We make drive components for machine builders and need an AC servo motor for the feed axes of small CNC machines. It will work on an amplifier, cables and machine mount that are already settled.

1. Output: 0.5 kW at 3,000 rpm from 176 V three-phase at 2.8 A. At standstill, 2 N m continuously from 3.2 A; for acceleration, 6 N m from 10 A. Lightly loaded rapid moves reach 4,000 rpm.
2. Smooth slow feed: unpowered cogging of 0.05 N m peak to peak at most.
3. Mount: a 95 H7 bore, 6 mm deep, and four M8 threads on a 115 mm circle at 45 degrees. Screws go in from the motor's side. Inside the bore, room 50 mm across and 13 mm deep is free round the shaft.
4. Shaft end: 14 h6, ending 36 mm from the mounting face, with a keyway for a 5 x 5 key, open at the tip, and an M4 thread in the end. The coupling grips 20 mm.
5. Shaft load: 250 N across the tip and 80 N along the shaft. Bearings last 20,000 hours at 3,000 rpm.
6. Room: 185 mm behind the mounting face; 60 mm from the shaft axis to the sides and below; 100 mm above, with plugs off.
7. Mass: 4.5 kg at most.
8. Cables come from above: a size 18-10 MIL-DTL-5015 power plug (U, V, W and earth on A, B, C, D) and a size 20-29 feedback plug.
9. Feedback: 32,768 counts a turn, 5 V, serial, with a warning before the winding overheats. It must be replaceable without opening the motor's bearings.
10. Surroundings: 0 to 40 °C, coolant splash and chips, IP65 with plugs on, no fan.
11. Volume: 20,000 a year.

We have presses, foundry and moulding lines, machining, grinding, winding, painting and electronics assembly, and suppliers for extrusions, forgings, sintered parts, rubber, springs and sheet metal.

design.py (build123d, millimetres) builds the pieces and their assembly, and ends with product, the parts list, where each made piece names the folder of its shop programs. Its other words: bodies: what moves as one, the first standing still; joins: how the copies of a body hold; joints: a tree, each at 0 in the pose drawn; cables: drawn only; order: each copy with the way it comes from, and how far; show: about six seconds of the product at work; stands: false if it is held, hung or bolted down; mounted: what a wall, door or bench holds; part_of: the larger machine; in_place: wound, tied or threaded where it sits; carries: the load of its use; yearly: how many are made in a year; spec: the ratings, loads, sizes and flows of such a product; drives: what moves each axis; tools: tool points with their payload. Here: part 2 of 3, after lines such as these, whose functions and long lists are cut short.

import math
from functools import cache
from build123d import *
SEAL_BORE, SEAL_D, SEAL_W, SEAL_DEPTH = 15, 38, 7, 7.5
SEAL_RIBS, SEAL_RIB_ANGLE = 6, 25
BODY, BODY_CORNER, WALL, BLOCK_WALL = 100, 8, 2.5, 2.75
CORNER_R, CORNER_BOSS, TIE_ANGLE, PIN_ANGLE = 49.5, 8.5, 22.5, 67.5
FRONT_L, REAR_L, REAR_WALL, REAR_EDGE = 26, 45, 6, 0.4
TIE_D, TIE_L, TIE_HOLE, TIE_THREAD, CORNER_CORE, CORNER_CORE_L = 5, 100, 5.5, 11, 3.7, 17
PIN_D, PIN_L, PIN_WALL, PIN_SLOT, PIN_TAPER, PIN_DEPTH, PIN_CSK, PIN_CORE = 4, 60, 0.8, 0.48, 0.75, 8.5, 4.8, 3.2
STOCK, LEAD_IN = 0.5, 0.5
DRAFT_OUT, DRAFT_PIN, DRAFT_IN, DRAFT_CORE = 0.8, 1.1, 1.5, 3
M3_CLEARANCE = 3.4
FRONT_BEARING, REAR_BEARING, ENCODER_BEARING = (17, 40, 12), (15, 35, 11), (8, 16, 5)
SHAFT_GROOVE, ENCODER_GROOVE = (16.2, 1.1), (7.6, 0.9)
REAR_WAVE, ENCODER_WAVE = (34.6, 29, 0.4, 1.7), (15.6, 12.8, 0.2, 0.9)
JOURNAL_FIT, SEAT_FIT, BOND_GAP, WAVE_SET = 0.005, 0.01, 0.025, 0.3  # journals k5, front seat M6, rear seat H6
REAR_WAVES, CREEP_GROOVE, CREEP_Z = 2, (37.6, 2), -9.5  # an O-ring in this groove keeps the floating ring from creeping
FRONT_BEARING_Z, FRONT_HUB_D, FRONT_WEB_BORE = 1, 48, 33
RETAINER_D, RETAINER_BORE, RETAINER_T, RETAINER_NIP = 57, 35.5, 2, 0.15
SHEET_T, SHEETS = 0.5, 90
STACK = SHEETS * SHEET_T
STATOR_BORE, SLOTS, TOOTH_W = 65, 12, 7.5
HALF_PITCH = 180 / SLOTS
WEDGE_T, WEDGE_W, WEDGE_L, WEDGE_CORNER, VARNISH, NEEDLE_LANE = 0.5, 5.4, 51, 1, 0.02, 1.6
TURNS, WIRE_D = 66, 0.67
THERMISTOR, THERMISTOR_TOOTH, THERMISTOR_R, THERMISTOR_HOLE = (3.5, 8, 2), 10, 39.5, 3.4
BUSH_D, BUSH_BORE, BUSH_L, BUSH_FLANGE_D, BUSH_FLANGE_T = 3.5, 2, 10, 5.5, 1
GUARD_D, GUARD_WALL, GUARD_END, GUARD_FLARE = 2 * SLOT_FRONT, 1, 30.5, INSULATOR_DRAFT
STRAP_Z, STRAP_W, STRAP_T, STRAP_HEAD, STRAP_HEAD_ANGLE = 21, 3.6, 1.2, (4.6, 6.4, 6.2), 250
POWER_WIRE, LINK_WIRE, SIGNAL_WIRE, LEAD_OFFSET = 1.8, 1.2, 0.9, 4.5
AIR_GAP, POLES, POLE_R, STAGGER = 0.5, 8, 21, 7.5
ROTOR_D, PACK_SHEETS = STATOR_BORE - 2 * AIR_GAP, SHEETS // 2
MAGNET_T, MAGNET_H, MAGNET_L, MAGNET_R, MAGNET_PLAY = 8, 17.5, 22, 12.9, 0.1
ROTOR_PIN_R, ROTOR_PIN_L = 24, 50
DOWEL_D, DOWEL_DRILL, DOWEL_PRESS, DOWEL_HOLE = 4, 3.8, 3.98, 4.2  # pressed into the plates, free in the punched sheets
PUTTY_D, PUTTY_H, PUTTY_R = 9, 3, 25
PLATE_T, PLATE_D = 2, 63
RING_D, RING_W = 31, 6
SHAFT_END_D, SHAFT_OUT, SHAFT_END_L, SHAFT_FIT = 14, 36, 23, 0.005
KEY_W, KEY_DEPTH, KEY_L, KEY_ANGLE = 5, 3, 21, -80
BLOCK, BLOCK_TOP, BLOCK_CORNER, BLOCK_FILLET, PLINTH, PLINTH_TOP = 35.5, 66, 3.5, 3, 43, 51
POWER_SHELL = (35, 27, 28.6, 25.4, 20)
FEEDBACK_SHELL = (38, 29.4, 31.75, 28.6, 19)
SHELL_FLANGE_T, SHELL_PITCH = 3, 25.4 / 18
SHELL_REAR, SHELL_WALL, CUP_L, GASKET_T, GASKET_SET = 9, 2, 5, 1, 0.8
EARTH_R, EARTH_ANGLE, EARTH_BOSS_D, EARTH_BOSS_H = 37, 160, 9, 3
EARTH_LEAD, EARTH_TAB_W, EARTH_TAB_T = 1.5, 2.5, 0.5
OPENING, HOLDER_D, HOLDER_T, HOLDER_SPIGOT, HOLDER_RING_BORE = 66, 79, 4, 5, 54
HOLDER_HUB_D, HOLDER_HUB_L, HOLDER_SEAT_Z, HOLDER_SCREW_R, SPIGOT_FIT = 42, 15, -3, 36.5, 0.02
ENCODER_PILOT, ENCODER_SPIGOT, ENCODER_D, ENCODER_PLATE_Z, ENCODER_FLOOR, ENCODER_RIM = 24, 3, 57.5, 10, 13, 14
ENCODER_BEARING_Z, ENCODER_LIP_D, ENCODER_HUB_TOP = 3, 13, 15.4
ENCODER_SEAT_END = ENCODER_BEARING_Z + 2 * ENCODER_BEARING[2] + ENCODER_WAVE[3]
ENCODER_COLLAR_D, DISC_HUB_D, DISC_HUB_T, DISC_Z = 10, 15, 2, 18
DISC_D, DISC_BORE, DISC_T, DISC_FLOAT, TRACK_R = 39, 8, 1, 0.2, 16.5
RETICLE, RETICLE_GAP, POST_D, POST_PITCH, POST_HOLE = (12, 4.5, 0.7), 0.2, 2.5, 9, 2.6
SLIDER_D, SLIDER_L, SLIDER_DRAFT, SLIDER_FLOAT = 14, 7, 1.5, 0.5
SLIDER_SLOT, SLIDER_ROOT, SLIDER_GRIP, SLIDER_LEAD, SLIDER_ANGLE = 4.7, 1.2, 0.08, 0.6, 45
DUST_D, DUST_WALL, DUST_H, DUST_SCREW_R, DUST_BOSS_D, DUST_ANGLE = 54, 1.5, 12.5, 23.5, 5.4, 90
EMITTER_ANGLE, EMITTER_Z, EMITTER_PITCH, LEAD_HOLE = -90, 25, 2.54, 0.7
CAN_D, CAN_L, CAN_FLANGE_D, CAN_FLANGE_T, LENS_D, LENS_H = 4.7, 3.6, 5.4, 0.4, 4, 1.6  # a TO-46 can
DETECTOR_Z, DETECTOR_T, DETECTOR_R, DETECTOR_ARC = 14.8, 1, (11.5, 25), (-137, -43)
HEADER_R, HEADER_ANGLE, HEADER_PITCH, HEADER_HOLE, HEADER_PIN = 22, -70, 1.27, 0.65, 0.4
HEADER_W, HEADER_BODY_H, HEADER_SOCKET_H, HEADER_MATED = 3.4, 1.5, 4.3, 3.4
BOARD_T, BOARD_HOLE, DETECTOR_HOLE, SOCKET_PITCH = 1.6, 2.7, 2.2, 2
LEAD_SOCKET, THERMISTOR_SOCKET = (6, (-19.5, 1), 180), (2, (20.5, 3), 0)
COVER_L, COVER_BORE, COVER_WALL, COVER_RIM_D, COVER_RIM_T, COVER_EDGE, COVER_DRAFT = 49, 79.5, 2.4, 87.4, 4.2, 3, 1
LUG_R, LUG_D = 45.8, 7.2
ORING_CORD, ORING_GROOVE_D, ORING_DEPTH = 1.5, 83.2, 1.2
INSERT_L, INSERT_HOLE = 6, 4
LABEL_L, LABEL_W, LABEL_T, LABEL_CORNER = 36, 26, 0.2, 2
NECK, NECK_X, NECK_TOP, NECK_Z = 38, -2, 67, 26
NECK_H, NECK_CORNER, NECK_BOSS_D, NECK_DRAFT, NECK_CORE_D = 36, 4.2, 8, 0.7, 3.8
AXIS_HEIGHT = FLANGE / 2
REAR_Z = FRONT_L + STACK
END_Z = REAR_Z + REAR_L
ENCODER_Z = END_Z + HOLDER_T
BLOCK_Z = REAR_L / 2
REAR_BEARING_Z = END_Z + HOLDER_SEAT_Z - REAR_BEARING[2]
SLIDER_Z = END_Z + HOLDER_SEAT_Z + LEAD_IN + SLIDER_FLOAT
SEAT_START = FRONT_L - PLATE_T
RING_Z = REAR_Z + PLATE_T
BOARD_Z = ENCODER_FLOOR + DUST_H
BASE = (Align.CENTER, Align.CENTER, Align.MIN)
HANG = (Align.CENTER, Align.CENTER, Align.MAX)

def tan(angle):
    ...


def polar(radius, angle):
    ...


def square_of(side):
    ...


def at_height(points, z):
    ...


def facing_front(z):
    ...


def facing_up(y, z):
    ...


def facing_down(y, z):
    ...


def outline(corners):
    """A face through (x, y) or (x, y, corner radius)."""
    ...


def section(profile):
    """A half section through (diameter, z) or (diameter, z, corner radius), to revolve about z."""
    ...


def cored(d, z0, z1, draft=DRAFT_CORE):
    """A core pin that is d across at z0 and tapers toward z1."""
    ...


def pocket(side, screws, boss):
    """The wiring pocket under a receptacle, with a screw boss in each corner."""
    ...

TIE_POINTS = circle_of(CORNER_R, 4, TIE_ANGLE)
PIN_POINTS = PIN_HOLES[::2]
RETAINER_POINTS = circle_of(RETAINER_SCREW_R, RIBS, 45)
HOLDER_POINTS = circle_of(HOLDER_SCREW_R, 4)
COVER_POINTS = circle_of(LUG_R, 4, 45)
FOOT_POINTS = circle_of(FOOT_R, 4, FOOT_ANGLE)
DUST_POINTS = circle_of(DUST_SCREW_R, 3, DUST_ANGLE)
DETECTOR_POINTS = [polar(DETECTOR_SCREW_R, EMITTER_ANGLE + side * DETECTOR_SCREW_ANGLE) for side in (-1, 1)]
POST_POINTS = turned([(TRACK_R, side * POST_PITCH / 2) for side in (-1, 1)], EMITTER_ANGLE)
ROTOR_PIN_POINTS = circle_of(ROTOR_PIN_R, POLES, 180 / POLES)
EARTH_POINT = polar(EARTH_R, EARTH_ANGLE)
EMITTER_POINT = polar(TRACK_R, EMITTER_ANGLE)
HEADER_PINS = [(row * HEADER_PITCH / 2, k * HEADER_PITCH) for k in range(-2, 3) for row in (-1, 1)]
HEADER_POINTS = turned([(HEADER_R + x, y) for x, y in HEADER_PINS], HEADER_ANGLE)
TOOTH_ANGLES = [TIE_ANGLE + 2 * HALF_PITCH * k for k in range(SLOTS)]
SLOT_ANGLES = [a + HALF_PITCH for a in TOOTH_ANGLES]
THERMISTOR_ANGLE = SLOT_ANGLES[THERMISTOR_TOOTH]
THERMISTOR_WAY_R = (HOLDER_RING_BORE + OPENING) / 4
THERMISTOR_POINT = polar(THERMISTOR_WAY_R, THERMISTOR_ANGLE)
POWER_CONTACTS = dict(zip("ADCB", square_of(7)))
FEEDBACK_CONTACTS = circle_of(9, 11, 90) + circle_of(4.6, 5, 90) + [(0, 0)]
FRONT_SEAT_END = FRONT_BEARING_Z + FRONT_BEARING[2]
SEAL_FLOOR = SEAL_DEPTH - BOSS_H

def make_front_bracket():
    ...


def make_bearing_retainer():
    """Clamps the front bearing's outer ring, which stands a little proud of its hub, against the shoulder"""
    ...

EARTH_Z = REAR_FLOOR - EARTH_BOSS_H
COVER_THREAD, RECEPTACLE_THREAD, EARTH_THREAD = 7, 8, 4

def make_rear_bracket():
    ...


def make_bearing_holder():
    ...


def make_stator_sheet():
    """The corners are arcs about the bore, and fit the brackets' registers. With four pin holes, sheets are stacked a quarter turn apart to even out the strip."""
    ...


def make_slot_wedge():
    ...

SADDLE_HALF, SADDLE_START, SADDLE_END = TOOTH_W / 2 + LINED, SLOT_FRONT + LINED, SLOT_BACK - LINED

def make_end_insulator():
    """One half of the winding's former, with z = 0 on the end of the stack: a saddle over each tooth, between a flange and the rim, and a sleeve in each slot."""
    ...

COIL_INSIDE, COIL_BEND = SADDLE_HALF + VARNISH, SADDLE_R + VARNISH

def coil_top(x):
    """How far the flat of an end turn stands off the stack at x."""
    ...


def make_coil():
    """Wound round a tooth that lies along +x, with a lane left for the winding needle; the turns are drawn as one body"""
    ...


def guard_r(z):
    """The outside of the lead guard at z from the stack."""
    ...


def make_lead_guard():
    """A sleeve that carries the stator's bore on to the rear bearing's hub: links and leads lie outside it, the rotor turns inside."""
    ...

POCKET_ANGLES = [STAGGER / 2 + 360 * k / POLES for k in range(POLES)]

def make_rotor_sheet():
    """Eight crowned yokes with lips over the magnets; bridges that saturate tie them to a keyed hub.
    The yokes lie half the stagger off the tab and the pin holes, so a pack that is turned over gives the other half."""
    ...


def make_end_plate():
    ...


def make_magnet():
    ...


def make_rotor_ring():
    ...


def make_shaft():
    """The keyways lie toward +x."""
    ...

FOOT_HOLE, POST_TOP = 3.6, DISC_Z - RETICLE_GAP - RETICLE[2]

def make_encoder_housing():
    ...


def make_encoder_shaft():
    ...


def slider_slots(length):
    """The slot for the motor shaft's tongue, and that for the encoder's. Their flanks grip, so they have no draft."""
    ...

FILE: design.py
def make_cross_slider():
    """Oldham slider: a slot for each tongue, at right angles. The slots are deep and a little narrow, so the jaws spring on without backlash."""
    end = SLIDER_D - SLIDER_L * tan(SLIDER_DRAFT)
    with BuildPart() as slider:
        revolve(section([(0, 0), (end, 0), (SLIDER_D, SLIDER_L / 2), (end, SLIDER_L), (0, SLIDER_L)]), Axis.Z)
        add(slider_slots(2 * SLIDER_D), mode=Mode.SUBTRACT)
    return slider.part


def make_code_disc():
    with BuildPart() as disc:
        Cylinder(DISC_D / 2, DISC_T, align=BASE)
        Hole(DISC_BORE / 2)
    return disc.part


def make_reticle():
    """The fixed slits, chrome side toward the disc: four fields a quarter pitch apart, and windows for the index and U, V and W."""
    with BuildPart() as reticle:
        Box(*RETICLE, align=BASE)
    return reticle.part


EMITTER_BORE, EMITTER_SEAT, HOLDER_FOOT = CAN_D + 0.1, EMITTER_Z - CAN_FLANGE_T - ENCODER_FLOOR, DISC_Z + DISC_T + 1 - ENCODER_FLOOR
EMITTER_BOSS_D = 8.4


def emitter_room():
    return Pos(*EMITTER_POINT) * (cored(CAN_FLANGE_D + 0.4, DUST_H, EMITTER_SEAT, 1) + cored(EMITTER_BORE + 0.05, EMITTER_SEAT, HOLDER_FOOT, 0.5))


def make_dust_ring():
    """Closes the room between housing and main board, spaces the board, and holds the emitter over the track."""
    lean = 2 * DUST_H * tan(0.6)
    with BuildPart() as ring:
        revolve(section([(DUST_D - lean, 0), (DUST_D, DUST_H), (DUST_D - 2 * DUST_WALL - lean, DUST_H), (DUST_D - 2 * DUST_WALL, 0)]), Axis.Z)
        with Locations(DUST_POINTS):
            add(cored(DUST_BOSS_D + lean, DUST_H, 0, 0.6))
            add(cored(BOARD_HOLE + lean, 0, DUST_H, 0.6), mode=Mode.SUBTRACT)
        with BuildSketch(facing_front(DUST_H)):
            with Locations((0, (TRACK_R + DUST_D / 2 - 1) / 2)):
                Rectangle(6, DUST_D / 2 - 1 - TRACK_R)
        extrude(amount=2 * DUST_WALL, taper=1)
        with Locations(EMITTER_POINT):
            add(cored(EMITTER_BOSS_D, DUST_H, HOLDER_FOOT, 1))
        add(emitter_room(), mode=Mode.SUBTRACT)
    return ring.part


def make_detector_board():
    (inner, outer), (start, end) = DETECTOR_R, DETECTOR_ARC
    with BuildPart() as board:
        with BuildSketch():
            Circle(outer)
            Circle(inner, mode=Mode.SUBTRACT)
            add(outline([(0, 0), polar(2 * outer, start), polar(2 * outer, end)]), mode=Mode.INTERSECT)
            with Locations(DETECTOR_POINTS):
                Circle(DETECTOR_HOLE / 2, mode=Mode.SUBTRACT)
            with Locations(POST_POINTS):
                Circle(POST_HOLE / 2, mode=Mode.SUBTRACT)
            with Locations(HEADER_POINTS):
                Circle(HEADER_HOLE / 2, mode=Mode.SUBTRACT)
        extrude(amount=DETECTOR_T)
    return board.part


def make_main_board():
    with BuildPart() as board:
        with BuildSketch():
            Circle(DUST_D / 2)
            with Locations(DUST_POINTS):
                Circle(BOARD_HOLE / 2, mode=Mode.SUBTRACT)
            with Locations(HEADER_POINTS):
                Circle(HEADER_HOLE / 2, mode=Mode.SUBTRACT)
            with Locations(EMITTER_POINT):
                with GridLocations(EMITTER_PITCH, 0, 2, 1):
                    Circle(LEAD_HOLE / 2, mode=Mode.SUBTRACT)
        extrude(amount=BOARD_T)
    return board.part


def cover_room():
    lean = 2 * (COVER_L - COVER_WALL) * tan(COVER_DRAFT)
    return Solid.revolve(section([(0, 0), (ORING_GROOVE_D + 0.1, 0), (ORING_GROOVE_D, ORING_DEPTH), (COVER_BORE, ORING_DEPTH),
                                  (COVER_BORE - lean, COVER_L - COVER_WALL, COVER_EDGE - COVER_WALL + 0.5), (0, COVER_L - COVER_WALL)]), 360, Axis.Z)


def neck_pocket():
    mouth = Pos(NECK_X, 0) * pocket(NECK - 2 * COVER_WALL, FEEDBACK_SHELL[1], NECK_BOSS_D)
    return extrude(facing_down(NECK_TOP, NECK_Z) * mouth, amount=NECK_H, taper=NECK_DRAFT, mode=Mode.PRIVATE)


def make_encoder_cover():
    outside, lean = COVER_BORE + 2 * COVER_WALL, 2 * COVER_L * tan(COVER_DRAFT)
    with BuildPart() as cover:
        revolve(section([(0, 0), (outside, 0), (outside - lean, COVER_L, COVER_EDGE), (0, COVER_L)]), Axis.Z)
        # Rim with four lugs
        add(cored(COVER_RIM_D, 0, COVER_RIM_T, 2))
        with BuildSketch():
            with PolarLocations(LUG_R - LUG_D / 2, 4, 45):
                SlotCenterToCenter(LUG_D, LUG_D)
        extrude(amount=COVER_RIM_T, taper=2)
        # Neck for the size 20 receptacle
        grow = NECK_H * tan(NECK_DRAFT)
        with BuildSketch(facing_up(NECK_TOP - NECK_H, NECK_Z)):
            with Locations((NECK_X, 0)):
                RectangleRounded(NECK + 2 * grow, NECK + 2 * grow, NECK_CORNER + grow)
        extrude(amount=NECK_H, taper=NECK_DRAFT)
        add([cover_room(), neck_pocket()], mode=Mode.SUBTRACT)
        # Seats for the inserts; their pins run on, and core out the bosses down to the cover's wall
        for x, z in square_of(FEEDBACK_SHELL[1]):
            floor = math.sqrt((outside / 2 - lean / 4) ** 2 - (NECK_X + x) ** 2)
            with Locations(facing_up(NECK_TOP, NECK_Z + z).location * Pos(NECK_X + x, 0)):
                Hole(INSERT_HOLE / 2, INSERT_L + 2)
                add(cored(NECK_CORE_D, -INSERT_L, floor - NECK_TOP, NECK_DRAFT), mode=Mode.SUBTRACT)
        with Locations(at_height(COVER_POINTS, COVER_RIM_T)):
            Hole(M3_CLEARANCE / 2, COVER_RIM_T)
    return cover.part


def make_rating_label():
    with BuildPart() as label:
        with BuildSketch():
            RectangleRounded(LABEL_L, LABEL_W, LABEL_CORNER)
        extrude(amount=LABEL_T)
    return label.part


# ================================================================ Bought parts
def race_d(bearing):
    return bearing[0] + 0.32 * (bearing[1] - bearing[0])


def ball_track(bearing, play=0):
    """The row of balls, drawn as one ring that runs in the groove of the inner race"""
    ball = 0.27 * (bearing[1] - bearing[0])
    return Solid.make_torus((bearing[0] + bearing[1]) / 4, ball / 2 + play, Plane.XY.offset(bearing[2] / 2))


def make_inner_ring(bearing):
    with BuildPart() as ring:
        Cylinder(race_d(bearing) / 2, bearing[2], align=BASE)
        Hole(bearing[0] / 2)
        chamfer(ring.edges().filter_by(GeomType.CIRCLE).sort_by(SortBy.RADIUS)[:2], 0.3)
        add(ball_track(bearing, SEAT_FIT), mode=Mode.SUBTRACT)
    return ring.part


def make_outer_ring(bearing):
    """The outer ring with its balls and sunk seals."""
    (_, d, w), bore = bearing, race_d(bearing) + 0.4
    land = d - 0.6 * (race_d(bearing) - bearing[0])
    half = [(bore, 0.3), (land, 0.3), (land, 0), (d - 0.6, 0), (d, 0.3)]
    with BuildPart() as ring:
        revolve(section(half + [(x, w - z) for x, z in half[::-1]]), Axis.Z)
        add(ball_track(bearing))
    return ring.part


def make_shaft_seal():
    """Lip seal with a dust lip; its air side, at z = 0, has a sunk band crossed by pairs of ribs."""
    band_in, band_out, band_depth = 24, 32.5, 0.5
    with BuildPart() as seal:
        revolve(section([(SEAL_BORE, 0.2), (SEAL_BORE + 1.5, 0), (SEAL_BORE + 4, 0.7), (band_in - 2.5, 0.7), (band_in - 2, 0), (band_in, 0), (band_in, band_depth),
                         (band_out, band_depth), (band_out, 0), (SEAL_D - 1, 0), (SEAL_D, 0.5), (SEAL_D, SEAL_W - 0.7), (SEAL_D - 1, SEAL_W), (SEAL_D - 4, SEAL_W),
                         (SEAL_D - 4.5, 2.2), (SEAL_BORE + 5, 2.2), (SEAL_BORE + 4.5, 3.8), (SEAL_BORE + 6, 4.6), (SEAL_BORE + 5, 6.5), (SEAL_BORE + 3, 6.5),
                         (SEAL_BORE, 5.2), (SEAL_BORE, 4.9), (SEAL_BORE + 2.8, 1.8), (SEAL_BORE, 0.7)]), Axis.Z)
        with BuildSketch():
            with PolarLocations((band_in + band_out) / 4, SEAL_RIBS):
                with GridLocations(0, 1.6, 1, 2):
                    Rectangle((band_out - band_in) / 2 + 0.4, 0.6)
        extrude(amount=band_depth)
    return seal.part


def make_shaft_circlip(groove_d, thickness, lug, width, eye, gap):
    inner, across = groove_d / 2, gap / 2 + eye
    with BuildPart() as ring:
        with BuildSketch():
            with Locations((0, 0.2 * width)):
                Circle(inner + 0.8 * width)
            with Locations((-across, -0.6 * inner), (across, -0.6 * inner)):
                Rectangle(2 * eye, inner + lug, align=(Align.CENTER, Align.MAX))
            Circle(inner + lug, mode=Mode.INTERSECT)
            Circle(inner, mode=Mode.SUBTRACT)
            Rectangle(gap, inner + 2 * lug, align=(Align.CENTER, Align.MAX), mode=Mode.SUBTRACT)
            with Locations([(side * across, -math.sqrt((inner + lug - eye) ** 2 - across**2)) for side in (-1, 1)]):
                Circle(eye / 2, mode=Mode.SUBTRACT)
        extrude(amount=thickness)
    return ring.part


def make_wave_washer(outside, bore, sheet, height):
    """Three waves. Free, the washer is about three quarters higher than its room; it is drawn only a little higher"""
    wave, turns = (height + WAVE_SET - sheet) / 2, range(0, 360, 10)
    rims = [Edge.make_spline([(*polar(d / 2, a), (height - sheet) / 2 + polar(wave, 3 * a)[0]) for a in turns], periodic=True) for d in (bore, outside)]
    with BuildPart() as washer:
        extrude(Face.make_surface_from_curves(*rims), amount=sheet, dir=(0, 0, 1))
    return washer.part


def make_washer(bore, outside, thickness):
    with BuildPart() as washer:
        Cylinder(outside / 2, thickness, align=BASE)
        Hole(bore / 2)
    return washer.part


def make_lock_washer(bore, outside, thickness):
    with BuildPart() as washer:
        add(make_washer(bore, outside, thickness))
        with Locations(Location((outside / 2, 0, thickness / 2), (30, 0, 0))):
            Box(outside / 2, 0.3, 4 * thickness, mode=Mode.SUBTRACT)
    return washer.part


def make_pin(d, length):
    with BuildPart() as pin:
        Cylinder(d / 2, length, align=BASE)
        chamfer(pin.edges().filter_by(GeomType.CIRCLE), 0.3)
    return pin.part


def make_spring_pin():
    """Drawn as fitted; free, it is 0.4 to 0.6 larger than its hole."""
    with BuildPart() as pin:
        half = [(PIN_D - 2 * PIN_WALL, 0), (PIN_D - PIN_WALL, 0), (PIN_D, PIN_TAPER)]
        revolve(section(half + [(d, PIN_L - z) for d, z in half[::-1]]), Axis.Z)
        Box(PIN_D, PIN_SLOT, PIN_L, align=(Align.MIN, Align.CENTER, Align.MIN), mode=Mode.SUBTRACT)
    return pin.part


def make_balance_putty():
    with BuildPart() as putty:
        revolve(section([(0, 0), (PUTTY_D, 0), (PUTTY_D - PUTTY_H, PUTTY_H, PUTTY_H), (0, PUTTY_H)]), Axis.Z)
    return putty.part


def make_thermistor():
    with BuildPart() as thermistor:
        Box(*THERMISTOR, align=BASE)
        fillet(thermistor.edges().filter_by(Axis.Y), 0.5)
    return thermistor.part


def make_lead_bush():
    """Lines the hole that the thermistor's cores take through the bearing holder."""
    with BuildPart() as bush:
        revolve(section([(BUSH_BORE, BUSH_FLANGE_T), (BUSH_FLANGE_D, BUSH_FLANGE_T), (BUSH_FLANGE_D, 0), (BUSH_D, 0), (BUSH_D, LEAD_IN - BUSH_L),
                         (BUSH_D - LEAD_IN, -BUSH_L), (BUSH_BORE, -BUSH_L)]), Axis.Z)
    return bush.part


# Where leads pass under the cable tie: (diameter, angle)
PHASE_TEETH = (1, 2, 3)
TIED_PHASES = [(POWER_WIRE, TOOTH_ANGLES[tooth] - LEAD_OFFSET) for tooth in PHASE_TEETH]
TIED_SENSOR = [(SIGNAL_WIRE, THERMISTOR_ANGLE + side) for side in (-1, 1)]
STRAP_R = guard_r(STRAP_Z + STRAP_W / 2)


def strap_loop(grow):
    """The line that the strap takes round the guard and over the leads."""
    with BuildSketch(mode=Mode.PRIVATE) as loop:
        Circle(STRAP_R + grow)
        for d, angle in TIED_PHASES + TIED_SENSOR:
            with Locations(polar(STRAP_R + d / 2, angle)):
                Circle(d / 2 + grow)
        make_hull()
    return loop.face()


def make_cable_tie():
    with BuildPart() as tie:
        extrude(strap_loop(STRAP_T) - strap_loop(0), amount=STRAP_W / 2, both=True)
        with PolarLocations(STRAP_R, 1, STRAP_HEAD_ANGLE):
            Box(*STRAP_HEAD, align=(Align.MIN, Align.CENTER, Align.CENTER))
    return tie.part


def shank(d, length):
    return [(0, -length), (0.76 * d, -length), (d, 0.12 * d - length), (d, 0)]


def make_cap_screw(d, length):
    head, key = {3: (5.5, 2.5), 5: (8.5, 4)}[d]
    with BuildPart() as screw:
        revolve(section([*shank(d, length), (head, 0), (head, 0.9 * d), (head - 0.2 * d, d), (0, d)]), Axis.Z)
        with BuildSketch(Plane.XY.offset(d)):
            RegularPolygon(key / 2, 6, major_radius=False)
        extrude(amount=-0.55 * d, mode=Mode.SUBTRACT)
    return screw.part


def make_pan_screw(d, length):
    head, high = {2: (4, 1.6), 2.5: (5, 2.1), 3: (5.6, 2.4), 4: (8, 3.1)}[d]
    with BuildPart() as screw:
        revolve(section([*shank(d, length), (head, 0), (head, high, 0.55 * high), (0, high)]), Axis.Z)
        with BuildSketch(Plane.XY.offset(high)):
            Rectangle(0.5 * head, 0.22 * d)
            Rectangle(0.22 * d, 0.5 * head)
        extrude(amount=-0.55 * high, mode=Mode.SUBTRACT)
    return screw.part


def make_insert():
    with BuildPart() as insert:
        Cylinder(INSERT_HOLE / 2, INSERT_L, align=HANG)
        Hole(3 / 2)
    return insert.part


def make_o_ring(bore):
    with BuildPart() as ring:
        Torus((bore + ORING_CORD) / 2, ORING_CORD / 2)
    return ring.part


def make_gasket(shell):
    flange, screws, _, barrel, _ = shell
    with BuildPart() as gasket:
        with BuildSketch():
            RectangleRounded(flange, flange, BLOCK_CORNER)
            Circle(barrel / 2 + 0.2, mode=Mode.SUBTRACT)
            with Locations(square_of(screws)):
                Circle(3.2 / 2, mode=Mode.SUBTRACT)
        extrude(amount=GASKET_T)
    return gasket.part


def retaining_collar(d):
    """The collar that locks an insulator in its shell, or a contact in its insulator"""
    return Solid.make_cylinder(d / 2 + 0.5, SHELL_FLANGE_T - 1, Plane.XY.offset(0.5))


def make_shell(shell):
    """Box receptacle: square flange on z = 0, polarising key, and the coupling thread drawn as rings"""
    flange, screws, thread, barrel, length = shell
    top, root, bore = SHELL_FLANGE_T + length, thread - 1.3, barrel - SHELL_WALL
    ridges = [p for k in range(11) for p in ((thread, top - (k + 0.9) * SHELL_PITCH), (thread, top - (k + 1.1) * SHELL_PITCH), (root, top - (k + 1.5) * SHELL_PITCH))]
    with BuildPart() as part:
        with BuildSketch():
            RectangleRounded(flange, flange, BLOCK_CORNER)
            with Locations(square_of(screws)):
                Circle(3.2 / 2, mode=Mode.SUBTRACT)
        extrude(amount=SHELL_FLANGE_T)
        revolve(section([(0, top), (root - 0.6, top), *ridges, (root + 0.6, ridges[-1][1] - 0.4), (root + 0.6, 0),
                         (barrel, 0), (barrel, -SHELL_REAR), (0, -SHELL_REAR)]), Axis.Z)
        Hole(bore / 2)
        add(retaining_collar(bore), mode=Mode.SUBTRACT)
        with Locations((0, bore / 2, SHELL_FLANGE_T + 2)):
            Box(1.6, 2, length - 3, align=BASE)
    return part.part


def make_contact_insert(shell, contacts, pin_d):
    outside = shell[3] - SHELL_WALL
    with BuildPart() as insert:
        with BuildSketch(Plane.XY.offset(-SHELL_REAR)):
            Circle(outside / 2)
        extrude(amount=SHELL_REAR + SHELL_FLANGE_T + 2)
        add(retaining_collar(outside))
        with Locations(contacts):
            Hole(pin_d / 2)
            add(retaining_collar(pin_d), mode=Mode.SUBTRACT)
    return insert.part


def make_contact(d, lead=0):
    """A pin with a solder cup at its rear."""
    tip, end = SHELL_FLANGE_T + 14 + lead, -SHELL_REAR - CUP_L
    with BuildPart() as contact:
        revolve(section([(0, tip), (d, tip, 0.4 * d), (d, -SHELL_REAR), (d + 0.8, -SHELL_REAR), (d + 0.8, end), (d, end), (d, end + 1), (0, end + 1)]), Axis.Z)
        add(retaining_collar(d))
    return contact.part


def make_earth_pin():
    """Longer than the others, so that it makes first and breaks last; its tab, toward +x, is riveted to the shell."""
    with BuildPart() as contact:
        add(make_contact(POWER_PIN_D, EARTH_LEAD))
        with Locations((0, 0, -SHELL_REAR)):
            Box(POWER_SHELL[3] / 2 - math.hypot(*POWER_CONTACTS["D"]), EARTH_TAB_W, EARTH_TAB_T, align=(Align.MIN, Align.CENTER, Align.MAX))
    return contact.part


TERMINAL_T, TERMINAL_BARREL, TERMINAL_END = 0.75, 3.3, 11


def make_earth_terminal():
    with BuildPart() as terminal:
        with BuildSketch():
            Circle(4)
            Rectangle(6.8, 2.8, align=(Align.MIN, Align.CENTER))
            Circle(4.3 / 2, mode=Mode.SUBTRACT)
        extrude(amount=TERMINAL_T)
        with BuildSketch(Plane.YZ.offset(TERMINAL_END)):
            with Locations((0, TERMINAL_BARREL / 2)):
                Circle(TERMINAL_BARREL / 2)
                Circle(TERMINAL_BARREL / 2 - TERMINAL_T, mode=Mode.SUBTRACT)
        extrude(amount=-4.8)
    return terminal.part


def make_emitter():
    """A point-source diode in a TO-46 can; z = 0 is the back of its flange."""
    with BuildPart() as emitter:
        revolve(section([(0, 0), (CAN_FLANGE_D, 0), (CAN_FLANGE_D, CAN_FLANGE_T), (CAN_D, CAN_FLANGE_T), (CAN_D, CAN_L, 0.25), (0, CAN_L)]), Axis.Z)
        with GridLocations(EMITTER_PITCH, 0, 2, 1):
            Cylinder(0.45 / 2, 3.5, align=HANG)
    return emitter.part


def make_collimator_lens():
    """The glass lens in the emitter's cap, with the diode at its focus."""
    radius = (LENS_D**2 / 4 + LENS_H**2) / 2 / LENS_H
    with BuildPart() as lens:
        with Locations((0, 0, CAN_L + LENS_H - radius)):
            Sphere(radius)
        split(bisect_by=Plane.XY.offset(CAN_L))
    return lens.part


def make_board_header():
    """A raised pin header; z = 0 is the detector board's top."""
    mouth = BOARD_Z - HEADER_SOCKET_H - DETECTOR_Z - DETECTOR_T
    with BuildPart() as header:
        with Locations((0, 0, 0), (0, 0, mouth - HEADER_BODY_H - 0.5)):
            Box(HEADER_W, 5 * HEADER_PITCH, HEADER_BODY_H, align=BASE)
        with Locations(at_height(HEADER_PINS, -DETECTOR_T - 0.8)):
            Box(HEADER_PIN, HEADER_PIN, DETECTOR_T + 0.8 + mouth + HEADER_MATED, align=BASE)
    return header.part


def make_board_socket():
    """Hangs under the main board, whose underside is z = 0; its spring contacts are drawn as close holes"""
    with BuildPart() as socket:
        Box(HEADER_W, 5 * HEADER_PITCH, HEADER_SOCKET_H, align=HANG)
        with Locations(HEADER_PINS):
            Box(HEADER_PIN, HEADER_PIN, BOARD_T + 0.7, align=BASE)
        with Locations(at_height(HEADER_PINS, -HEADER_SOCKET_H)):
            Box(HEADER_PIN, HEADER_PIN, HEADER_SOCKET_H - 0.3, align=BASE, mode=Mode.SUBTRACT)
    return socket.part


SOCKET_L, SOCKET_H, SOCKET_KEY, SOCKET_BACK, PLUG_L, PLUG_GRIP = 9.4, 6.4, 3, 2, 10, 0.06
PLUG_END = SOCKET_BACK + PLUG_L - SOCKET_L / 2
FROM_BACK = (Align.CENTER, Align.MIN, Align.MIN)


def make_socket(ways):
    """Side-entry socket, open toward +y, with a keyway in its roof."""
    width = (ways + 2) * SOCKET_PITCH
    with BuildPart() as socket:
        Box(width, SOCKET_L, SOCKET_H, align=BASE)
        with Locations((0, SOCKET_BACK - SOCKET_L / 2, 0.7)):
            Box(width - 3, SOCKET_L, SOCKET_H - 1.4, align=FROM_BACK, mode=Mode.SUBTRACT)
            Box(SOCKET_KEY, SOCKET_L, SOCKET_H, align=FROM_BACK, mode=Mode.SUBTRACT)
    return socket.part


def make_plug(ways):
    with BuildPart() as plug:
        with Locations((0, SOCKET_BACK - SOCKET_L / 2, 0.7)):
            Box((ways + 2) * SOCKET_PITCH - 3 + PLUG_GRIP, PLUG_L, SOCKET_H - 1.4 + PLUG_GRIP / 2, align=FROM_BACK)
            Box(SOCKET_KEY, PLUG_L, SOCKET_H - 0.7, align=FROM_BACK)
    return plug.part


# ================================================================ Places
MOTOR = Plane((0, 0, AXIS_HEIGHT), x_dir=(-1, 0, 0), z_dir=(0, 1, 0)).location
ROTOR = MOTOR * Rot(0, 0, KEY_ANGLE)
ENCODER = MOTOR * Pos(0, 0, ENCODER_Z)
ENCODER_ROTOR = ROTOR * Pos(0, 0, ENCODER_Z)
POWER = MOTOR * facing_up(BLOCK_TOP + GASKET_SET, REAR_Z + BLOCK_Z).location
FEEDBACK = MOTOR * Pos(NECK_X, 0) * facing_up(NECK_TOP + GASKET_SET, END_Z + NECK_Z).location
EARTH = MOTOR * Pos(*EARTH_POINT, REAR_Z + EARTH_Z) * Rot(0, 0, EARTH_ANGLE + 105) * Rot(180, 0, 0)
WINDING = MOTOR * Pos(0, 0, REAR_Z)
SENSOR = WINDING * Rot(0, 0, TOOTH_ANGLES[THERMISTOR_TOOTH]) * Pos(THERMISTOR_R, 0, coil_top(THERMISTOR_R) + VARNISH) * Rot(0, -HALF_PITCH, 0)
EMITTER = ENCODER * Pos(*EMITTER_POINT, EMITTER_Z) * Rot(180, 0, 0)
HEADER = ENCODER * Rot(0, 0, HEADER_ANGLE) * Pos(HEADER_R, 0)
SOCKET, SENSOR_SOCKET = (ENCODER * Pos(*at, BOARD_Z + BOARD_T) * Rot(0, 0, mouth - 90) for _, at, mouth in (LEAD_SOCKET, THERMISTOR_SOCKET))
LABEL = MOTOR * Pos(-BODY / 2 + (BLOCK_Z + STOCK) * tan(DRAFT_OUT), 0, REAR_Z + BLOCK_Z) * Rot(0, DRAFT_OUT - 90, 0)
MID_Z = FRONT_L + STACK / 2
# The rear pack is the front one turned over about its tab
PACKS = (ROTOR * Pos(0, 0, FRONT_L), ROTOR * Pos(0, 0, REAR_Z) * Rot(180, 0, 0))
POWER_PIN_D, FEEDBACK_PIN_D, SEALING_RING_T, WASHER_T = 2.4, 1.6, 1, 0.5

if __name__ == "__main__":
    stator_sheet, rotor_sheet, end_plate, magnet = make_stator_sheet(), make_rotor_sheet(), make_end_plate(), make_magnet()
    wedge, insulator, coil = make_slot_wedge(), make_end_insulator(), make_coil()
    spring_pin, rotor_pin, putty, wave_washer = make_spring_pin(), make_pin(DOWEL_D, ROTOR_PIN_L), make_balance_putty(), make_wave_washer(*REAR_WAVE)
    tie_bolt, sealing_ring, washer = make_cap_screw(TIE_D, TIE_L), make_washer(5.5, 8, SEALING_RING_T), make_washer(3.2, 7, WASHER_T)
    short_screw, encoder_screw = make_cap_screw(3, 10), make_cap_screw(3, 20)
    receptacle_screw, board_screw, detector_screw, insert = make_pan_screw(3, 10), make_pan_screw(2.5, 20), make_pan_screw(2, 5), make_insert()
    small_inner, small_outer = make_inner_ring(ENCODER_BEARING), make_outer_ring(ENCODER_BEARING)
    power_pin, feedback_pin = make_contact(POWER_PIN_D), make_contact(FEEDBACK_PIN_D)
    small_stations = (ENCODER_SEAT_END - ENCODER_BEARING[2], ENCODER_BEARING_Z)
    assembly = Compound(children=[
        MOTOR * make_front_bracket(),  # Front bracket-1
        MOTOR * Pos(0, 0, SEAL_FLOOR - SEAL_W) * Rot(0, 0, SEAL_RIB_ANGLE) * make_shaft_seal(),  # Shaft seal-1
        MOTOR * Pos(0, 0, FRONT_BEARING_Z) * make_outer_ring(FRONT_BEARING),  # Front bearing outer ring-1
        ROTOR * Pos(0, 0, FRONT_BEARING_Z) * make_inner_ring(FRONT_BEARING),  # Front bearing inner ring-1
        MOTOR * Pos(0, 0, FRONT_SEAT_END) * make_bearing_retainer(),  # Bearing retainer-1
        *[MOTOR * Pos(*p, FRONT_SEAT_END + RETAINER_T) * short_screw for p in RETAINER_POINTS],  # Retainer screw
        ROTOR * Pos(0, 0, FRONT_BEARING_Z - 1) * make_shaft_circlip(SHAFT_GROOVE[0], 1, 3.8, 2.3, 1.7, 3.3),  # Shaft circlip-1
        *[MOTOR * Pos(*p, MID_Z - PIN_L / 2) * spring_pin for p in PIN_POINTS],  # Spring pin
        *[MOTOR * Pos(0, 0, FRONT_L + k * SHEET_T) * stator_sheet for k in range(SHEETS)],  # Stator sheet
        MOTOR * Pos(0, 0, FRONT_L) * Rot(0, 0, TIE_ANGLE) * Rot(180, 0, 0) * insulator,  # End insulator-1
        MOTOR * Pos(0, 0, REAR_Z) * Rot(0, 0, TIE_ANGLE) * insulator,  # End insulator-2
        *[MOTOR * Pos(0, 0, MID_Z) * Rot(0, 0, a) * coil for a in TOOTH_ANGLES],  # Coil
        *[MOTOR * Rot(0, 0, a) * Pos(SADDLE_START - VARNISH, 0, MID_Z) * Rot(0, 90, 0) * wedge for a in SLOT_ANGLES],  # Slot wedge

        SENSOR * make_thermistor(),  # Winding thermistor-1
        WINDING * make_lead_guard(),  # Lead guard-1
        WINDING * Pos(0, 0, STRAP_Z) * make_cable_tie(),  # Cable tie-1
        MOTOR * Pos(0, 0, REAR_Z) * make_rear_bracket(),  # Rear bracket-1
        *[MOTOR * Pos(*p, END_Z) * sealing_ring for p in TIE_POINTS],  # Sealing ring
        *[MOTOR * Pos(*p, END_Z + SEALING_RING_T) * tie_bolt for p in TIE_POINTS],  # Tie bolt
        EARTH * make_earth_terminal(),  # Earth terminal-1
        EARTH * Pos(0, 0, TERMINAL_T) * make_lock_washer(4.1, 7.6, 0.9),  # Earth washer-1
        EARTH * Pos(0, 0, TERMINAL_T + 0.9) * make_pan_screw(EARTH_THREAD, 10),  # Earth screw-1
        ROTOR * make_shaft(),  # Shaft-1
        *[ROTOR * Pos(0, 0, z) * end_plate for z in (SEAT_START, REAR_Z)],  # End plate
        *[ROTOR * Pos(*p, SEAT_START) * rotor_pin for p in ROTOR_PIN_POINTS],  # Rotor pin
        *[PACKS[0] * Pos(0, 0, k * SHEET_T) * rotor_sheet for k in range(PACK_SHEETS)],  # Rotor sheet
        *[PACKS[1] * Pos(0, 0, k * SHEET_T) * rotor_sheet for k in reversed(range(PACK_SHEETS))],  # Rotor sheet
        *[pack * Rot(0, 0, a) * Pos(MAGNET_R, 0, VARNISH) * magnet for pack in PACKS for a in POCKET_ANGLES],  # Magnet
        *[pack * Pos(PUTTY_R, 0, -PLATE_T) * Rot(180, 0, 0) * putty for pack in PACKS],  # Balance putty
        ROTOR * Pos(0, 0, RING_Z + RING_W) * Rot(180, 0, 0) * make_rotor_ring(),  # Rotor ring-1
        MOTOR * Pos(0, 0, REAR_BEARING_Z) * make_outer_ring(REAR_BEARING),  # Rear bearing outer ring-1
        ROTOR * Pos(0, 0, REAR_BEARING_Z) * make_inner_ring(REAR_BEARING),  # Rear bearing inner ring-1
        *[MOTOR * Pos(0, 0, END_Z + HOLDER_SEAT_Z + k * REAR_WAVE[2]) * wave_washer for k in range(REAR_WAVES)],  # Rear wave washer
        MOTOR * Pos(0, 0, END_Z + CREEP_Z) * make_o_ring(REAR_BEARING[1]),  # Bearing O-ring-1
        MOTOR * Pos(0, 0, END_Z) * make_bearing_holder(),  # Bearing holder-1
        ENCODER * Pos(*THERMISTOR_POINT) * make_lead_bush(),  # Lead bush-1
        *[ENCODER * Pos(*p) * short_screw for p in HOLDER_POINTS],  # Holder screw
        POWER * Pos(0, 0, -GASKET_SET) * make_gasket(POWER_SHELL),  # Power gasket-1
        POWER * make_shell(POWER_SHELL),  # Power receptacle-1
        POWER * make_contact_insert(POWER_SHELL, list(POWER_CONTACTS.values()), POWER_PIN_D),  # Power insulator-1
        *[POWER * Pos(*POWER_CONTACTS[letter]) * power_pin for letter in "ABC"],  # Power pin
        POWER * Pos(*POWER_CONTACTS["D"]) * Rot(0, 0, 135) * make_earth_pin(),  # Earth pin-1
        *[POWER * Pos(*p, SHELL_FLANGE_T) * receptacle_screw for p in square_of(POWER_SHELL[1])],  # Receptacle screw
        ROTOR * Pos(0, 0, SLIDER_Z) * Rot(0, 0, -SLIDER_ANGLE) * make_cross_slider(),  # Cross slider-1
        ENCODER * make_encoder_housing(),  # Encoder housing-1
        *[ENCODER * Pos(0, 0, z) * small_outer for z in small_stations],  # Encoder bearing outer ring
        *[ENCODER_ROTOR * Pos(0, 0, z) * small_inner for z in small_stations],  # Encoder bearing inner ring
        ENCODER * Pos(0, 0, ENCODER_BEARING_Z + ENCODER_BEARING[2]) * make_wave_washer(*ENCODER_WAVE),  # Encoder wave washer-1
        ENCODER_ROTOR * make_encoder_shaft(),  # Encoder shaft-1
        ENCODER_ROTOR * Pos(0, 0, ENCODER_BEARING_Z - 0.8) * make_shaft_circlip(ENCODER_GROOVE[0], 0.8, 3.2, 1.5, 1.2, 1.8),  # Encoder circlip-1
        ENCODER_ROTOR * Pos(0, 0, DISC_Z) * make_code_disc(),  # Code disc-1
        ENCODER * Pos(0, 0, DETECTOR_Z) * make_detector_board(),  # Detector board-1
        *[ENCODER * Pos(*p, DETECTOR_Z + DETECTOR_T) * detector_screw for p in DETECTOR_POINTS],  # Detector screw
        ENCODER * Pos(*EMITTER_POINT, POST_TOP) * make_reticle(),  # Reticle-1
        HEADER * Pos(0, 0, DETECTOR_Z + DETECTOR_T) * make_board_header(),  # Board header-1
        HEADER * Pos(0, 0, BOARD_Z) * make_board_socket(),  # Board socket-1
        ENCODER * Pos(0, 0, ENCODER_FLOOR) * make_dust_ring(),  # Dust ring-1
        EMITTER * make_emitter(),  # Emitter-1
        EMITTER * make_collimator_lens(),  # Collimator lens-1
        ENCODER * Pos(0, 0, BOARD_Z) * make_main_board(),  # Main board-1
        *[ENCODER * Pos(*p, BOARD_Z + BOARD_T) * board_screw for p in DUST_POINTS],  # Board screw
        SOCKET * make_socket(LEAD_SOCKET[0]),  # Lead socket-1
        SOCKET * make_plug(LEAD_SOCKET[0]),  # Lead plug-1
        SENSOR_SOCKET * make_socket(THERMISTOR_SOCKET[0]),  # Thermistor socket-1
        SENSOR_SOCKET * make_plug(THERMISTOR_SOCKET[0]),  # Thermistor plug-1
        *[ENCODER * Pos(*p, ENCODER_RIM) * encoder_screw for p in FOOT_POINTS],  # Encoder screw
        MOTOR * Pos(0, 0, END_Z + ORING_DEPTH / 2) * make_o_ring(HOLDER_D),  # Cover O-ring-1
        MOTOR * Pos(0, 0, END_Z) * make_encoder_cover(),  # Encoder cover-1
        *[MOTOR * Pos(*p, END_Z + COVER_RIM_T) * washer for p in COVER_POINTS],  # Cover washer
        *[MOTOR * Pos(*p, END_Z + COVER_RIM_T + WASHER_T) * short_screw for p in COVER_POINTS],  # Cover screw
        *[FEEDBACK * Pos(*p, -GASKET_SET) * insert for p in square_of(FEEDBACK_SHELL[1])],  # Threaded insert
        FEEDBACK * Pos(0, 0, -GASKET_SET) * make_gasket(FEEDBACK_SHELL),  # Feedback gasket-1
        FEEDBACK * make_shell(FEEDBACK_SHELL),  # Feedback receptacle-1
        FEEDBACK * make_contact_insert(FEEDBACK_SHELL, FEEDBACK_CONTACTS, FEEDBACK_PIN_D),  # Feedback insulator-1
        *[FEEDBACK * Pos(*p) * feedback_pin for p in FEEDBACK_CONTACTS],  # Feedback pin
        *[FEEDBACK * Pos(*p, SHELL_FLANGE_T) * receptacle_screw for p in square_of(FEEDBACK_SHELL[1])],  # Receptacle screw
        LABEL * make_rating_label(),  # Rating label-1
    ])


# ================================================================ Wiring
def way(frame, point, heading):
    """A point of a lead and its direction there, both given in that frame."""
    at = (frame * Pos(*point)).position
    return ["frame", [round(v, 2) for v in at], [round(v, 3) for v in (frame * Pos(Vector(point) + Vector(heading).normalized())).position - at]]


def coil_end(tooth, radius, side, heading):
    """Where a wire meets a coil's rear end turn: side -1 is the coil's start, 1 its finish."""
    return way(WINDING * Rot(0, 0, TOOTH_ANGLES[tooth % SLOTS]), (radius, side * (COIL_INSIDE - COIL_BEND), coil_top(radius)), heading)


def cup(frame, point):
    return way(frame, (*point, -SHELL_REAR - CUP_L), (0, 0, 1))


def circling(frame, radius, angle, z, sense=1):
    return way(frame * Rot(0, 0, angle), (radius, 0, z), (0, sense, 0))


def rising(frame, radius, angle, z, sense=1):
    return way(frame * Rot(0, 0, angle), (radius, 0, z), (0, 0, sense))


def tied(d, angle):
    """A lead's way along the guard, under the cable tie."""
    return [rising(WINDING, STRAP_R + d / 2, angle, STRAP_Z + side * STRAP_W / 2) for side in (-1, 1)]


def jumper(first, last, z, side=-1):
    """A sleeved link from one coil's finish, laid round on the guard and varnished there, to another coil."""
    along = range(18, round(2 * HALF_PITCH * (last - first)) - 12, 18) if last - first > 1 else [HALF_PITCH + 3]
    laid = [circling(WINDING, guard_r(z) + LINK_WIRE / 2, TIE_ANGLE + 2 * HALF_PITCH * first + a, z) for a in along]
    return {"d": LINK_WIRE, "finish": "white plastic",
            "through": [coil_end(first, LINK_R, 1, (0, 1, 0.8)), *laid, coil_end(last, LINK_R, side, (0, 1, -0.8))]}


def hairpin(radius, angle, z_from, z_to, sense):
    """A lead doubles back along the wall: its slack lets the receptacle stand clear of the block to be soldered."""
    beyond = sense * math.degrees(abs(z_to - z_from) / 2 / radius)
    apex = rising(WINDING, radius, angle + beyond, (z_from + z_to) / 2, z_to - z_from)
    return [circling(WINDING, radius, angle, z_from, sense), apex, circling(WINDING, radius, angle, z_to, -sense)]


def phase_lead(phase, colour, letter):
    """From a coil's start under the tie, then round the guard in a loop of slack and up to its pin."""
    (_, angle), radius, (back_r, back_z, back_angle) = TIED_PHASES[phase], PHASE_RADII[phase], PHASE_RETURNS[phase]
    laid = [circling(WINDING, STRAP_R + POWER_WIRE, angle - 10, LEAD_Z[0], -1),
            *[circling(WINDING, radius, a, LEAD_Z[0], -1) for a in range(round(angle) - 35, HAIRPIN_ANGLE + 10, -30)]]
    return {"d": POWER_WIRE, "finish": f"{colour} plastic", "through": [
        coil_end(PHASE_TEETH[phase], LINK_R, -1, (0, 0, 1)), *tied(POWER_WIRE, angle), *laid, *hairpin(radius, HAIRPIN_ANGLE, *LEAD_Z, -1),
        circling(WINDING, back_r, back_angle, back_z), cup(POWER, POWER_CONTACTS[letter])]}


def plug_way(frame, ways, k, heading):
    return way(frame, (((ways - 1) / 2 - k) * SOCKET_PITCH, PLUG_END, SOCKET_H / 2), (0, heading, 0))


def signal_wire(k, colour, contact):
    """One core of the feedback lead. It lies in a loop behind the main board, so that the cover can be laid aside to reach the plug."""
    radius, z = 25 - 1.1 * k, BOARD_Z + BOARD_T + SOCKET_H
    loop = [circling(ENCODER, radius, angle, z + rise) for angle, rise in ((-80, 0), (0, 3), (90, 6), (180, 7), (270, 6))]
    return {"d": SIGNAL_WIRE, "finish": f"{colour} plastic", "through": [
        plug_way(SOCKET, LEAD_SOCKET[0], k, 1), circling(ENCODER, radius + 12, 186 + 2 * k, z - SOCKET_H / 2), circling(ENCODER, radius + 7, 230, z - 1), *loop,
        way(ENCODER, (radius - 10, -8, z + 3), (0, 1, -0.2)), way(ENCODER, (NECK_X + contact[0] * 0.8 + 1, 20, z - contact[1] / 3), (0, 1, -0.1)), cup(FEEDBACK, contact)]}


def thermistor_wire(k):
    """One of the thermistor's two cores: under the tie, through the bearing holder and past the encoder to its plug."""
    (d, angle), (length, height) = TIED_SENSOR[k], THERMISTOR[1:]
    return {"d": d, "finish": "yellow plastic", "through": [
        way(SENSOR, ((k - 0.5) * 1.5, length / 2, height / 2), (0, 1, 0)), *tied(d, angle), rising(WINDING, STRAP_R + d, angle, GUARD_END - 1),
        *[rising(ENCODER, THERMISTOR_WAY_R, angle, z) for z in (-BUSH_L, BUSH_FLANGE_T, ENCODER_RIM + 3)],
        circling(ENCODER, 33.5 + 1.5 * k, -4, BOARD_Z + BOARD_T + SOCKET_H / 2), plug_way(SENSOR_SOCKET, THERMISTOR_SOCKET[0], k, -1)]}


# Heights are from the stack's rear face; a phase comes back to its pin at (radius, height, angle)
LINK_R, LINK_Z, LEAD_Z, HAIRPIN_ANGLE = 37, (12.5, 14, 15.5), (29, 17), 15
PHASE_RADII, PHASE_RETURNS = (37, 39, 41), ((39, 17, 64), (41.5, 21, 62), (43.5, 27, 58))
POWER_LEADS = [
    phase_lead(0, "red", "A"), phase_lead(1, "white", "B"), phase_lead(2, "black", "C"),
    {"d": POWER_WIRE, "finish": "green plastic", "through": [
        way(EARTH, (TERMINAL_END, 0, TERMINAL_BARREL / 2), (1, 0, 0)), *hairpin(EARTH_R, EARTH_ANGLE + 40, EARTH_Z - 3, LEAD_Z[1] + 2, 1),
        *[circling(WINDING, PHASE_RADII[2], angle, LEAD_Z[1] + 2, -1) for angle in (160, 120)], cup(POWER, POWER_CONTACTS["D"])]},
]
# From the plug's first way: 5 V, 0 V, the request pair and the data pair
SIGNAL_CORES = (("red", 7), ("black", 14), ("blue", 6), ("white", 5), ("orange", 13), ("grey", 4))
SIGNAL_WIRES = [signal_wire(k, colour, FEEDBACK_CONTACTS[pin]) for k, (colour, pin) in enumerate(SIGNAL_CORES)]
THERMISTOR_WIRES = [thermistor_wire(k) for k in range(2)]
COIL_LINKS = [jumper(tooth + 3 * k, tooth + 3 * k + 3, z) for tooth, z in zip(PHASE_TEETH, LINK_Z) for k in range(3)]
STAR_LINKS = [jumper(k, k + 1, LINK_Z[0], 1) for k in (10, 11)]


# ================================================================ Product
def copies(name, count, first=1):
    return [f"{name}-{k}" for k in range(first, first + count)]


def put(names, heading, travel):
    return {"put": names if isinstance(names, list) else [names], "from": heading, "travel": travel}


def bonded(name):
    return [[a, b, "glue"] for a, b in zip(copies(name, SHEETS), copies(name, SHEETS - 1, 2))]


def made(folder, material, finish, **more):
    return {"folder": folder, "material": material, "finish": finish, **more}


def bought(name, material, finish, grams, **more):
    return {"bought": name, "material": material, "finish": finish, "grams": grams, **more}


def stacked(name, first, count):
    """The steps that stack a pack of sheets."""
    return [{"put": [f"{name}-{first}"]}, *[put(sheet, REAR, 10) for sheet in copies(name, count - 1, first + 1)]]


def bearing(number, end):
    return [f"{number} bearing outer ring-{end}", f"{number} bearing inner ring-{end}"]


FRONT, REAR, UP = [0, -1, 0], [0, 1, 0], [0, 0, 1]
POWER_RECEPTACLE = "box receptacle MS3102A18-10P, earthed type: 4 pins, pin D leading and bonded to the shell, 500 V, 23 A"
EMITTER_UNIT = "point-source infrared diode in TO-46 with collimating glass lens, 850 nm, beam 2 degrees, 50 mA, 125 C"
FEEDBACK_RECEPTACLE = "box receptacle MS3102A20-29P, 17 pins, 500 V, 13 A"
SHAFT_TIP = [0, -SHAFT_OUT, AXIS_HEIGHT]

product = {
    "name": "AC servo motor 0.5 kW, 176 V, 2.8 A",
    "yearly": 20000,
    "pieces": {
        "Front bracket": made("front_bracket", "aluminium A380", "aluminium"),
        "Rear bracket": made("rear_bracket", "aluminium A380", "black paint"),
        "Bearing holder": made("bearing_holder", "aluminium A380", "aluminium"),
        "Stator sheet": made("stator_sheet", "electrical steel M400-50A", "black paint"),
        "Slot wedge": made("slot_wedge", "PET", "#e8dcb0 plastic"),
        "End insulator": made("end_insulator", "PPS-GF40", "#b89b6a plastic"),
        "Lead guard": made("lead_guard", "PPS-GF40", "#b89b6a plastic"),
        "Bearing retainer": made("bearing_retainer", "galvanised steel DX51D", "zinc steel"),
        "Shaft": made("shaft", "steel C45", "bright steel"),
        "Rotor sheet": made("rotor_sheet", "electrical steel M400-50A", "steel"),
        "End plate": made("end_plate", "stainless steel 304", "stainless steel"),
        "Rotor ring": made("rotor_ring", "alloy steel 42CrMo4", "bright steel"),
        "Cross slider": made("cross_slider", "PPSU", "#d9c9a0 plastic"),
        "Encoder housing": made("encoder_housing", "aluminium A380", "aluminium"),
        "Encoder shaft": made("encoder_shaft", "stainless steel 303", "stainless steel"),
        "Dust ring": made("dust_ring", "PBT-GF30", "black plastic"),
        "Detector board": made("detector_board", "FR4", "green plastic"),
        "Main board": made("main_board", "FR4", "green plastic"),
        "Encoder cover": made("encoder_cover", "PBT-GF30 V0", "#c0201c plastic"),
        "Rating label": made("rating_label", "PET", "#e8c21a plastic"),
        "Coil": bought(f"enamelled copper winding wire {WIRE_D} mm, class F, {TURNS} turns wound on the tooth", "copper", "copper", 28),
        "Winding thermistor": bought("NTC thermistor 10k for motor windings, in an aramid-polyester sleeve tested at 2.5 kV, with two leads, 180 C",
                                     "PET", "#c8842c plastic", 0.2),
        "Lead bush": bought(f"flanged cable grommet, silicone rubber, {BUSH_D} x {BUSH_BORE} x {BUSH_L}, 180 C", "silicone", "black rubber", 0.1),
        "Cable tie": bought("cable tie 3.6 x 300, heat-stabilised nylon 4.6, 150 C, 180 N", "pa66", "natural white nylon", 1.3, flexible=True),
        "Balance putty": bought("two-part epoxy balancing putty, 155 C", "epoxy", "#3f6fa8 plastic", 0.25),
        "Magnet": bought(f"sintered ferrite block magnet {MAGNET_L} x {MAGNET_H} x {MAGNET_T}, ground, Br 0.45 T, HcJ 350 kA/m", "ferrite", "dark grey", 15.3),
        "Shaft seal": bought("rotary shaft seal 15 x 38 x 7, type AS, nbr", "rubber NBR", "black rubber", 11),
        # All bearings are sealed and greased for life; the two main ones have C3 play, which their fits need
        "Front bearing outer ring": {"bought": "BEARING 6203"},
        "Front bearing inner ring": {"bought": "BEARING 6203"},
        "Rear bearing outer ring": {"bought": "BEARING 6202"},
        "Rear bearing inner ring": {"bought": "BEARING 6202"},
        "Encoder bearing outer ring": {"bought": "BEARING 688"},
        "Encoder bearing inner ring": {"bought": "BEARING 688"},
        "Shaft circlip": bought("shaft circlip DIN 471 17 x 1, groove 16.2 x 1.1", "spring steel", "blackened spring steel", 0.8),
        "Encoder circlip": bought("shaft circlip DIN 471 8 x 0.8, groove 7.6 x 0.9", "spring steel", "blackened spring steel", 0.2, flexible=True),
        # Two nested washers preload the main bearings with 120 N, half as much again as the rated thrust
        "Rear wave washer": bought("wave spring washer for bearing 6202, 34.6 x 29 x 0.4, 60 N", "spring steel", "bright steel", 0.9, flexible=True),
        "Encoder wave washer": bought("wave spring washer for a 16 mm bore, 15.6 x 12.8 x 0.2, 20 N", "spring steel", "bright steel", 0.1, flexible=True),
        "Spring pin": bought(f"slotted spring pin ISO 8752 {PIN_D} x {PIN_L}, heavy duty, 11.24 kN", "spring steel", "bright steel", 3.5),
        "Rotor pin": {"bought": f"ISO2338 {DOWEL_D}x{ROTOR_PIN_L}", "material": "stainless steel 304", "finish": "stainless steel"},
        "Tie bolt": {"bought": f"ISO4762 M{TIE_D}x{TIE_L}", "finish": "blackened steel"},
        "Sealing ring": bought("flat sealing ring DIN 7603 5.5 x 8 x 1, aluminium", "aluminium", "aluminium", 0.07),
        "Earth terminal": bought("crimp ring terminal M4, bare, 0.5-1.5 mm2", "copper, tinned", "tin", 0.6),
        "Earth washer": bought("spring lock washer M4, DIN 127 B, 4.1 x 7.6 x 0.9", "zinc steel", "zinc steel", 0.2),
        "Earth screw": {"bought": "ISO7045 M4x10"},
        "Retainer screw": {"bought": "ISO4762 M3x10"},
        "Holder screw": {"bought": "ISO4762 M3x10"},
        "Encoder screw": {"bought": "ISO4762 M3x20"},
        "Cover screw": {"bought": "ISO4762 M3x10", "finish": "blackened steel"},
        "Cover washer": {"bought": "ISO7089 M3"},
        "Receptacle screw": {"bought": "ISO7045 M3x10", "finish": "blackened steel"},
        "Board screw": {"bought": "ISO7045 M2.5x20"},
        "Detector screw": {"bought": "ISO7045 M2x5"},
        "Threaded insert": {"bought": f"INSERT M3x{INSERT_L}"},
        "Bearing O-ring": {"bought": f"ORING {REAR_BEARING[1]}x{ORING_CORD}", "material": "rubber NBR"},
        "Cover O-ring": {"bought": f"ORING {HOLDER_D}x{ORING_CORD}", "material": "rubber NBR"},
        "Power gasket": bought("flange gasket for MIL-DTL-5015 shell size 18, NBR, 1 mm", "rubber NBR", "black rubber", 0.8),
        "Power receptacle": bought(POWER_RECEPTACLE, "aluminium", "#1b1d18 paint", 17),
        "Power insulator": bought(POWER_RECEPTACLE, "bakelite", "#27405e plastic", 8),
        "Power pin": bought(POWER_RECEPTACLE, "brass", "silver", 1.2),
        "Earth pin": bought(POWER_RECEPTACLE, "brass", "silver", 1.4),
        "Feedback gasket": bought("flange gasket for MIL-DTL-5015 shell size 20, NBR, 1 mm", "rubber NBR", "black rubber", 0.9),
        "Feedback receptacle": bought(FEEDBACK_RECEPTACLE, "aluminium", "#1b1d18 paint", 19),
        "Feedback insulator": bought(FEEDBACK_RECEPTACLE, "bakelite", "#27405e plastic", 10),
        "Feedback pin": bought(FEEDBACK_RECEPTACLE, "brass", "silver", 0.6),
        "Code disc": bought("chrome-on-glass code disc 39 x 8 x 1, 2048 lines with index and commutation tracks", "glass", "clear", 2.9),
        "Reticle": bought("chrome-on-glass reticle 12 x 4.5 x 0.7, sold with the code disc, 2048 lines", "glass", "clear", 0.1),
        "Emitter": bought(EMITTER_UNIT, "steel", "gold", 0.25),
        "Collimator lens": bought(EMITTER_UNIT, "glass", "clear", 0.03),
        "Board header": bought("raised pin header 2x5, 1.27 mm pitch, 10.6 mm pins, 125 C", "brass", "black plastic", 0.3),
        "Board socket": bought("pin header, female 2x5, 1.27 mm pitch, 4.3 mm high, 125 C", "brass", "black plastic", 0.2),
        "Lead socket": bought("keyed wire-to-board socket, 6 ways, 2 mm pitch, side entry, 3 A, 125 C", "PA46", "white plastic", 0.9),
        "Lead plug": bought("keyed crimp plug, 6 ways, 2 mm pitch, 3 A, 125 C", "PBT-GF30", "white plastic", 0.6),
        "Thermistor socket": bought("keyed wire-to-board socket, 2 ways, 2 mm pitch, side entry, 3 A, 125 C", "PA46", "white plastic", 0.4),
        "Thermistor plug": bought("keyed crimp plug, 2 ways, 2 mm pitch, 3 A, 125 C", "PBT-GF30", "white plastic", 0.3),
    },
    "bodies": {
        "frame": ["Front bracket-1"],
        "rotor": ["Shaft-1", "Shaft circlip-1", "Front bearing inner ring-1", "Rear bearing inner ring-1", "Rotor ring-1", *copies("End plate", 2),
                  *copies("Rotor pin", POLES), *copies("Rotor sheet", SHEETS), *copies("Magnet", 2 * POLES), *copies("Balance putty", 2), "Cross slider-1",
                  "Encoder shaft-1", "Encoder circlip-1", *copies("Encoder bearing inner ring", 2), "Code disc-1"],
    },
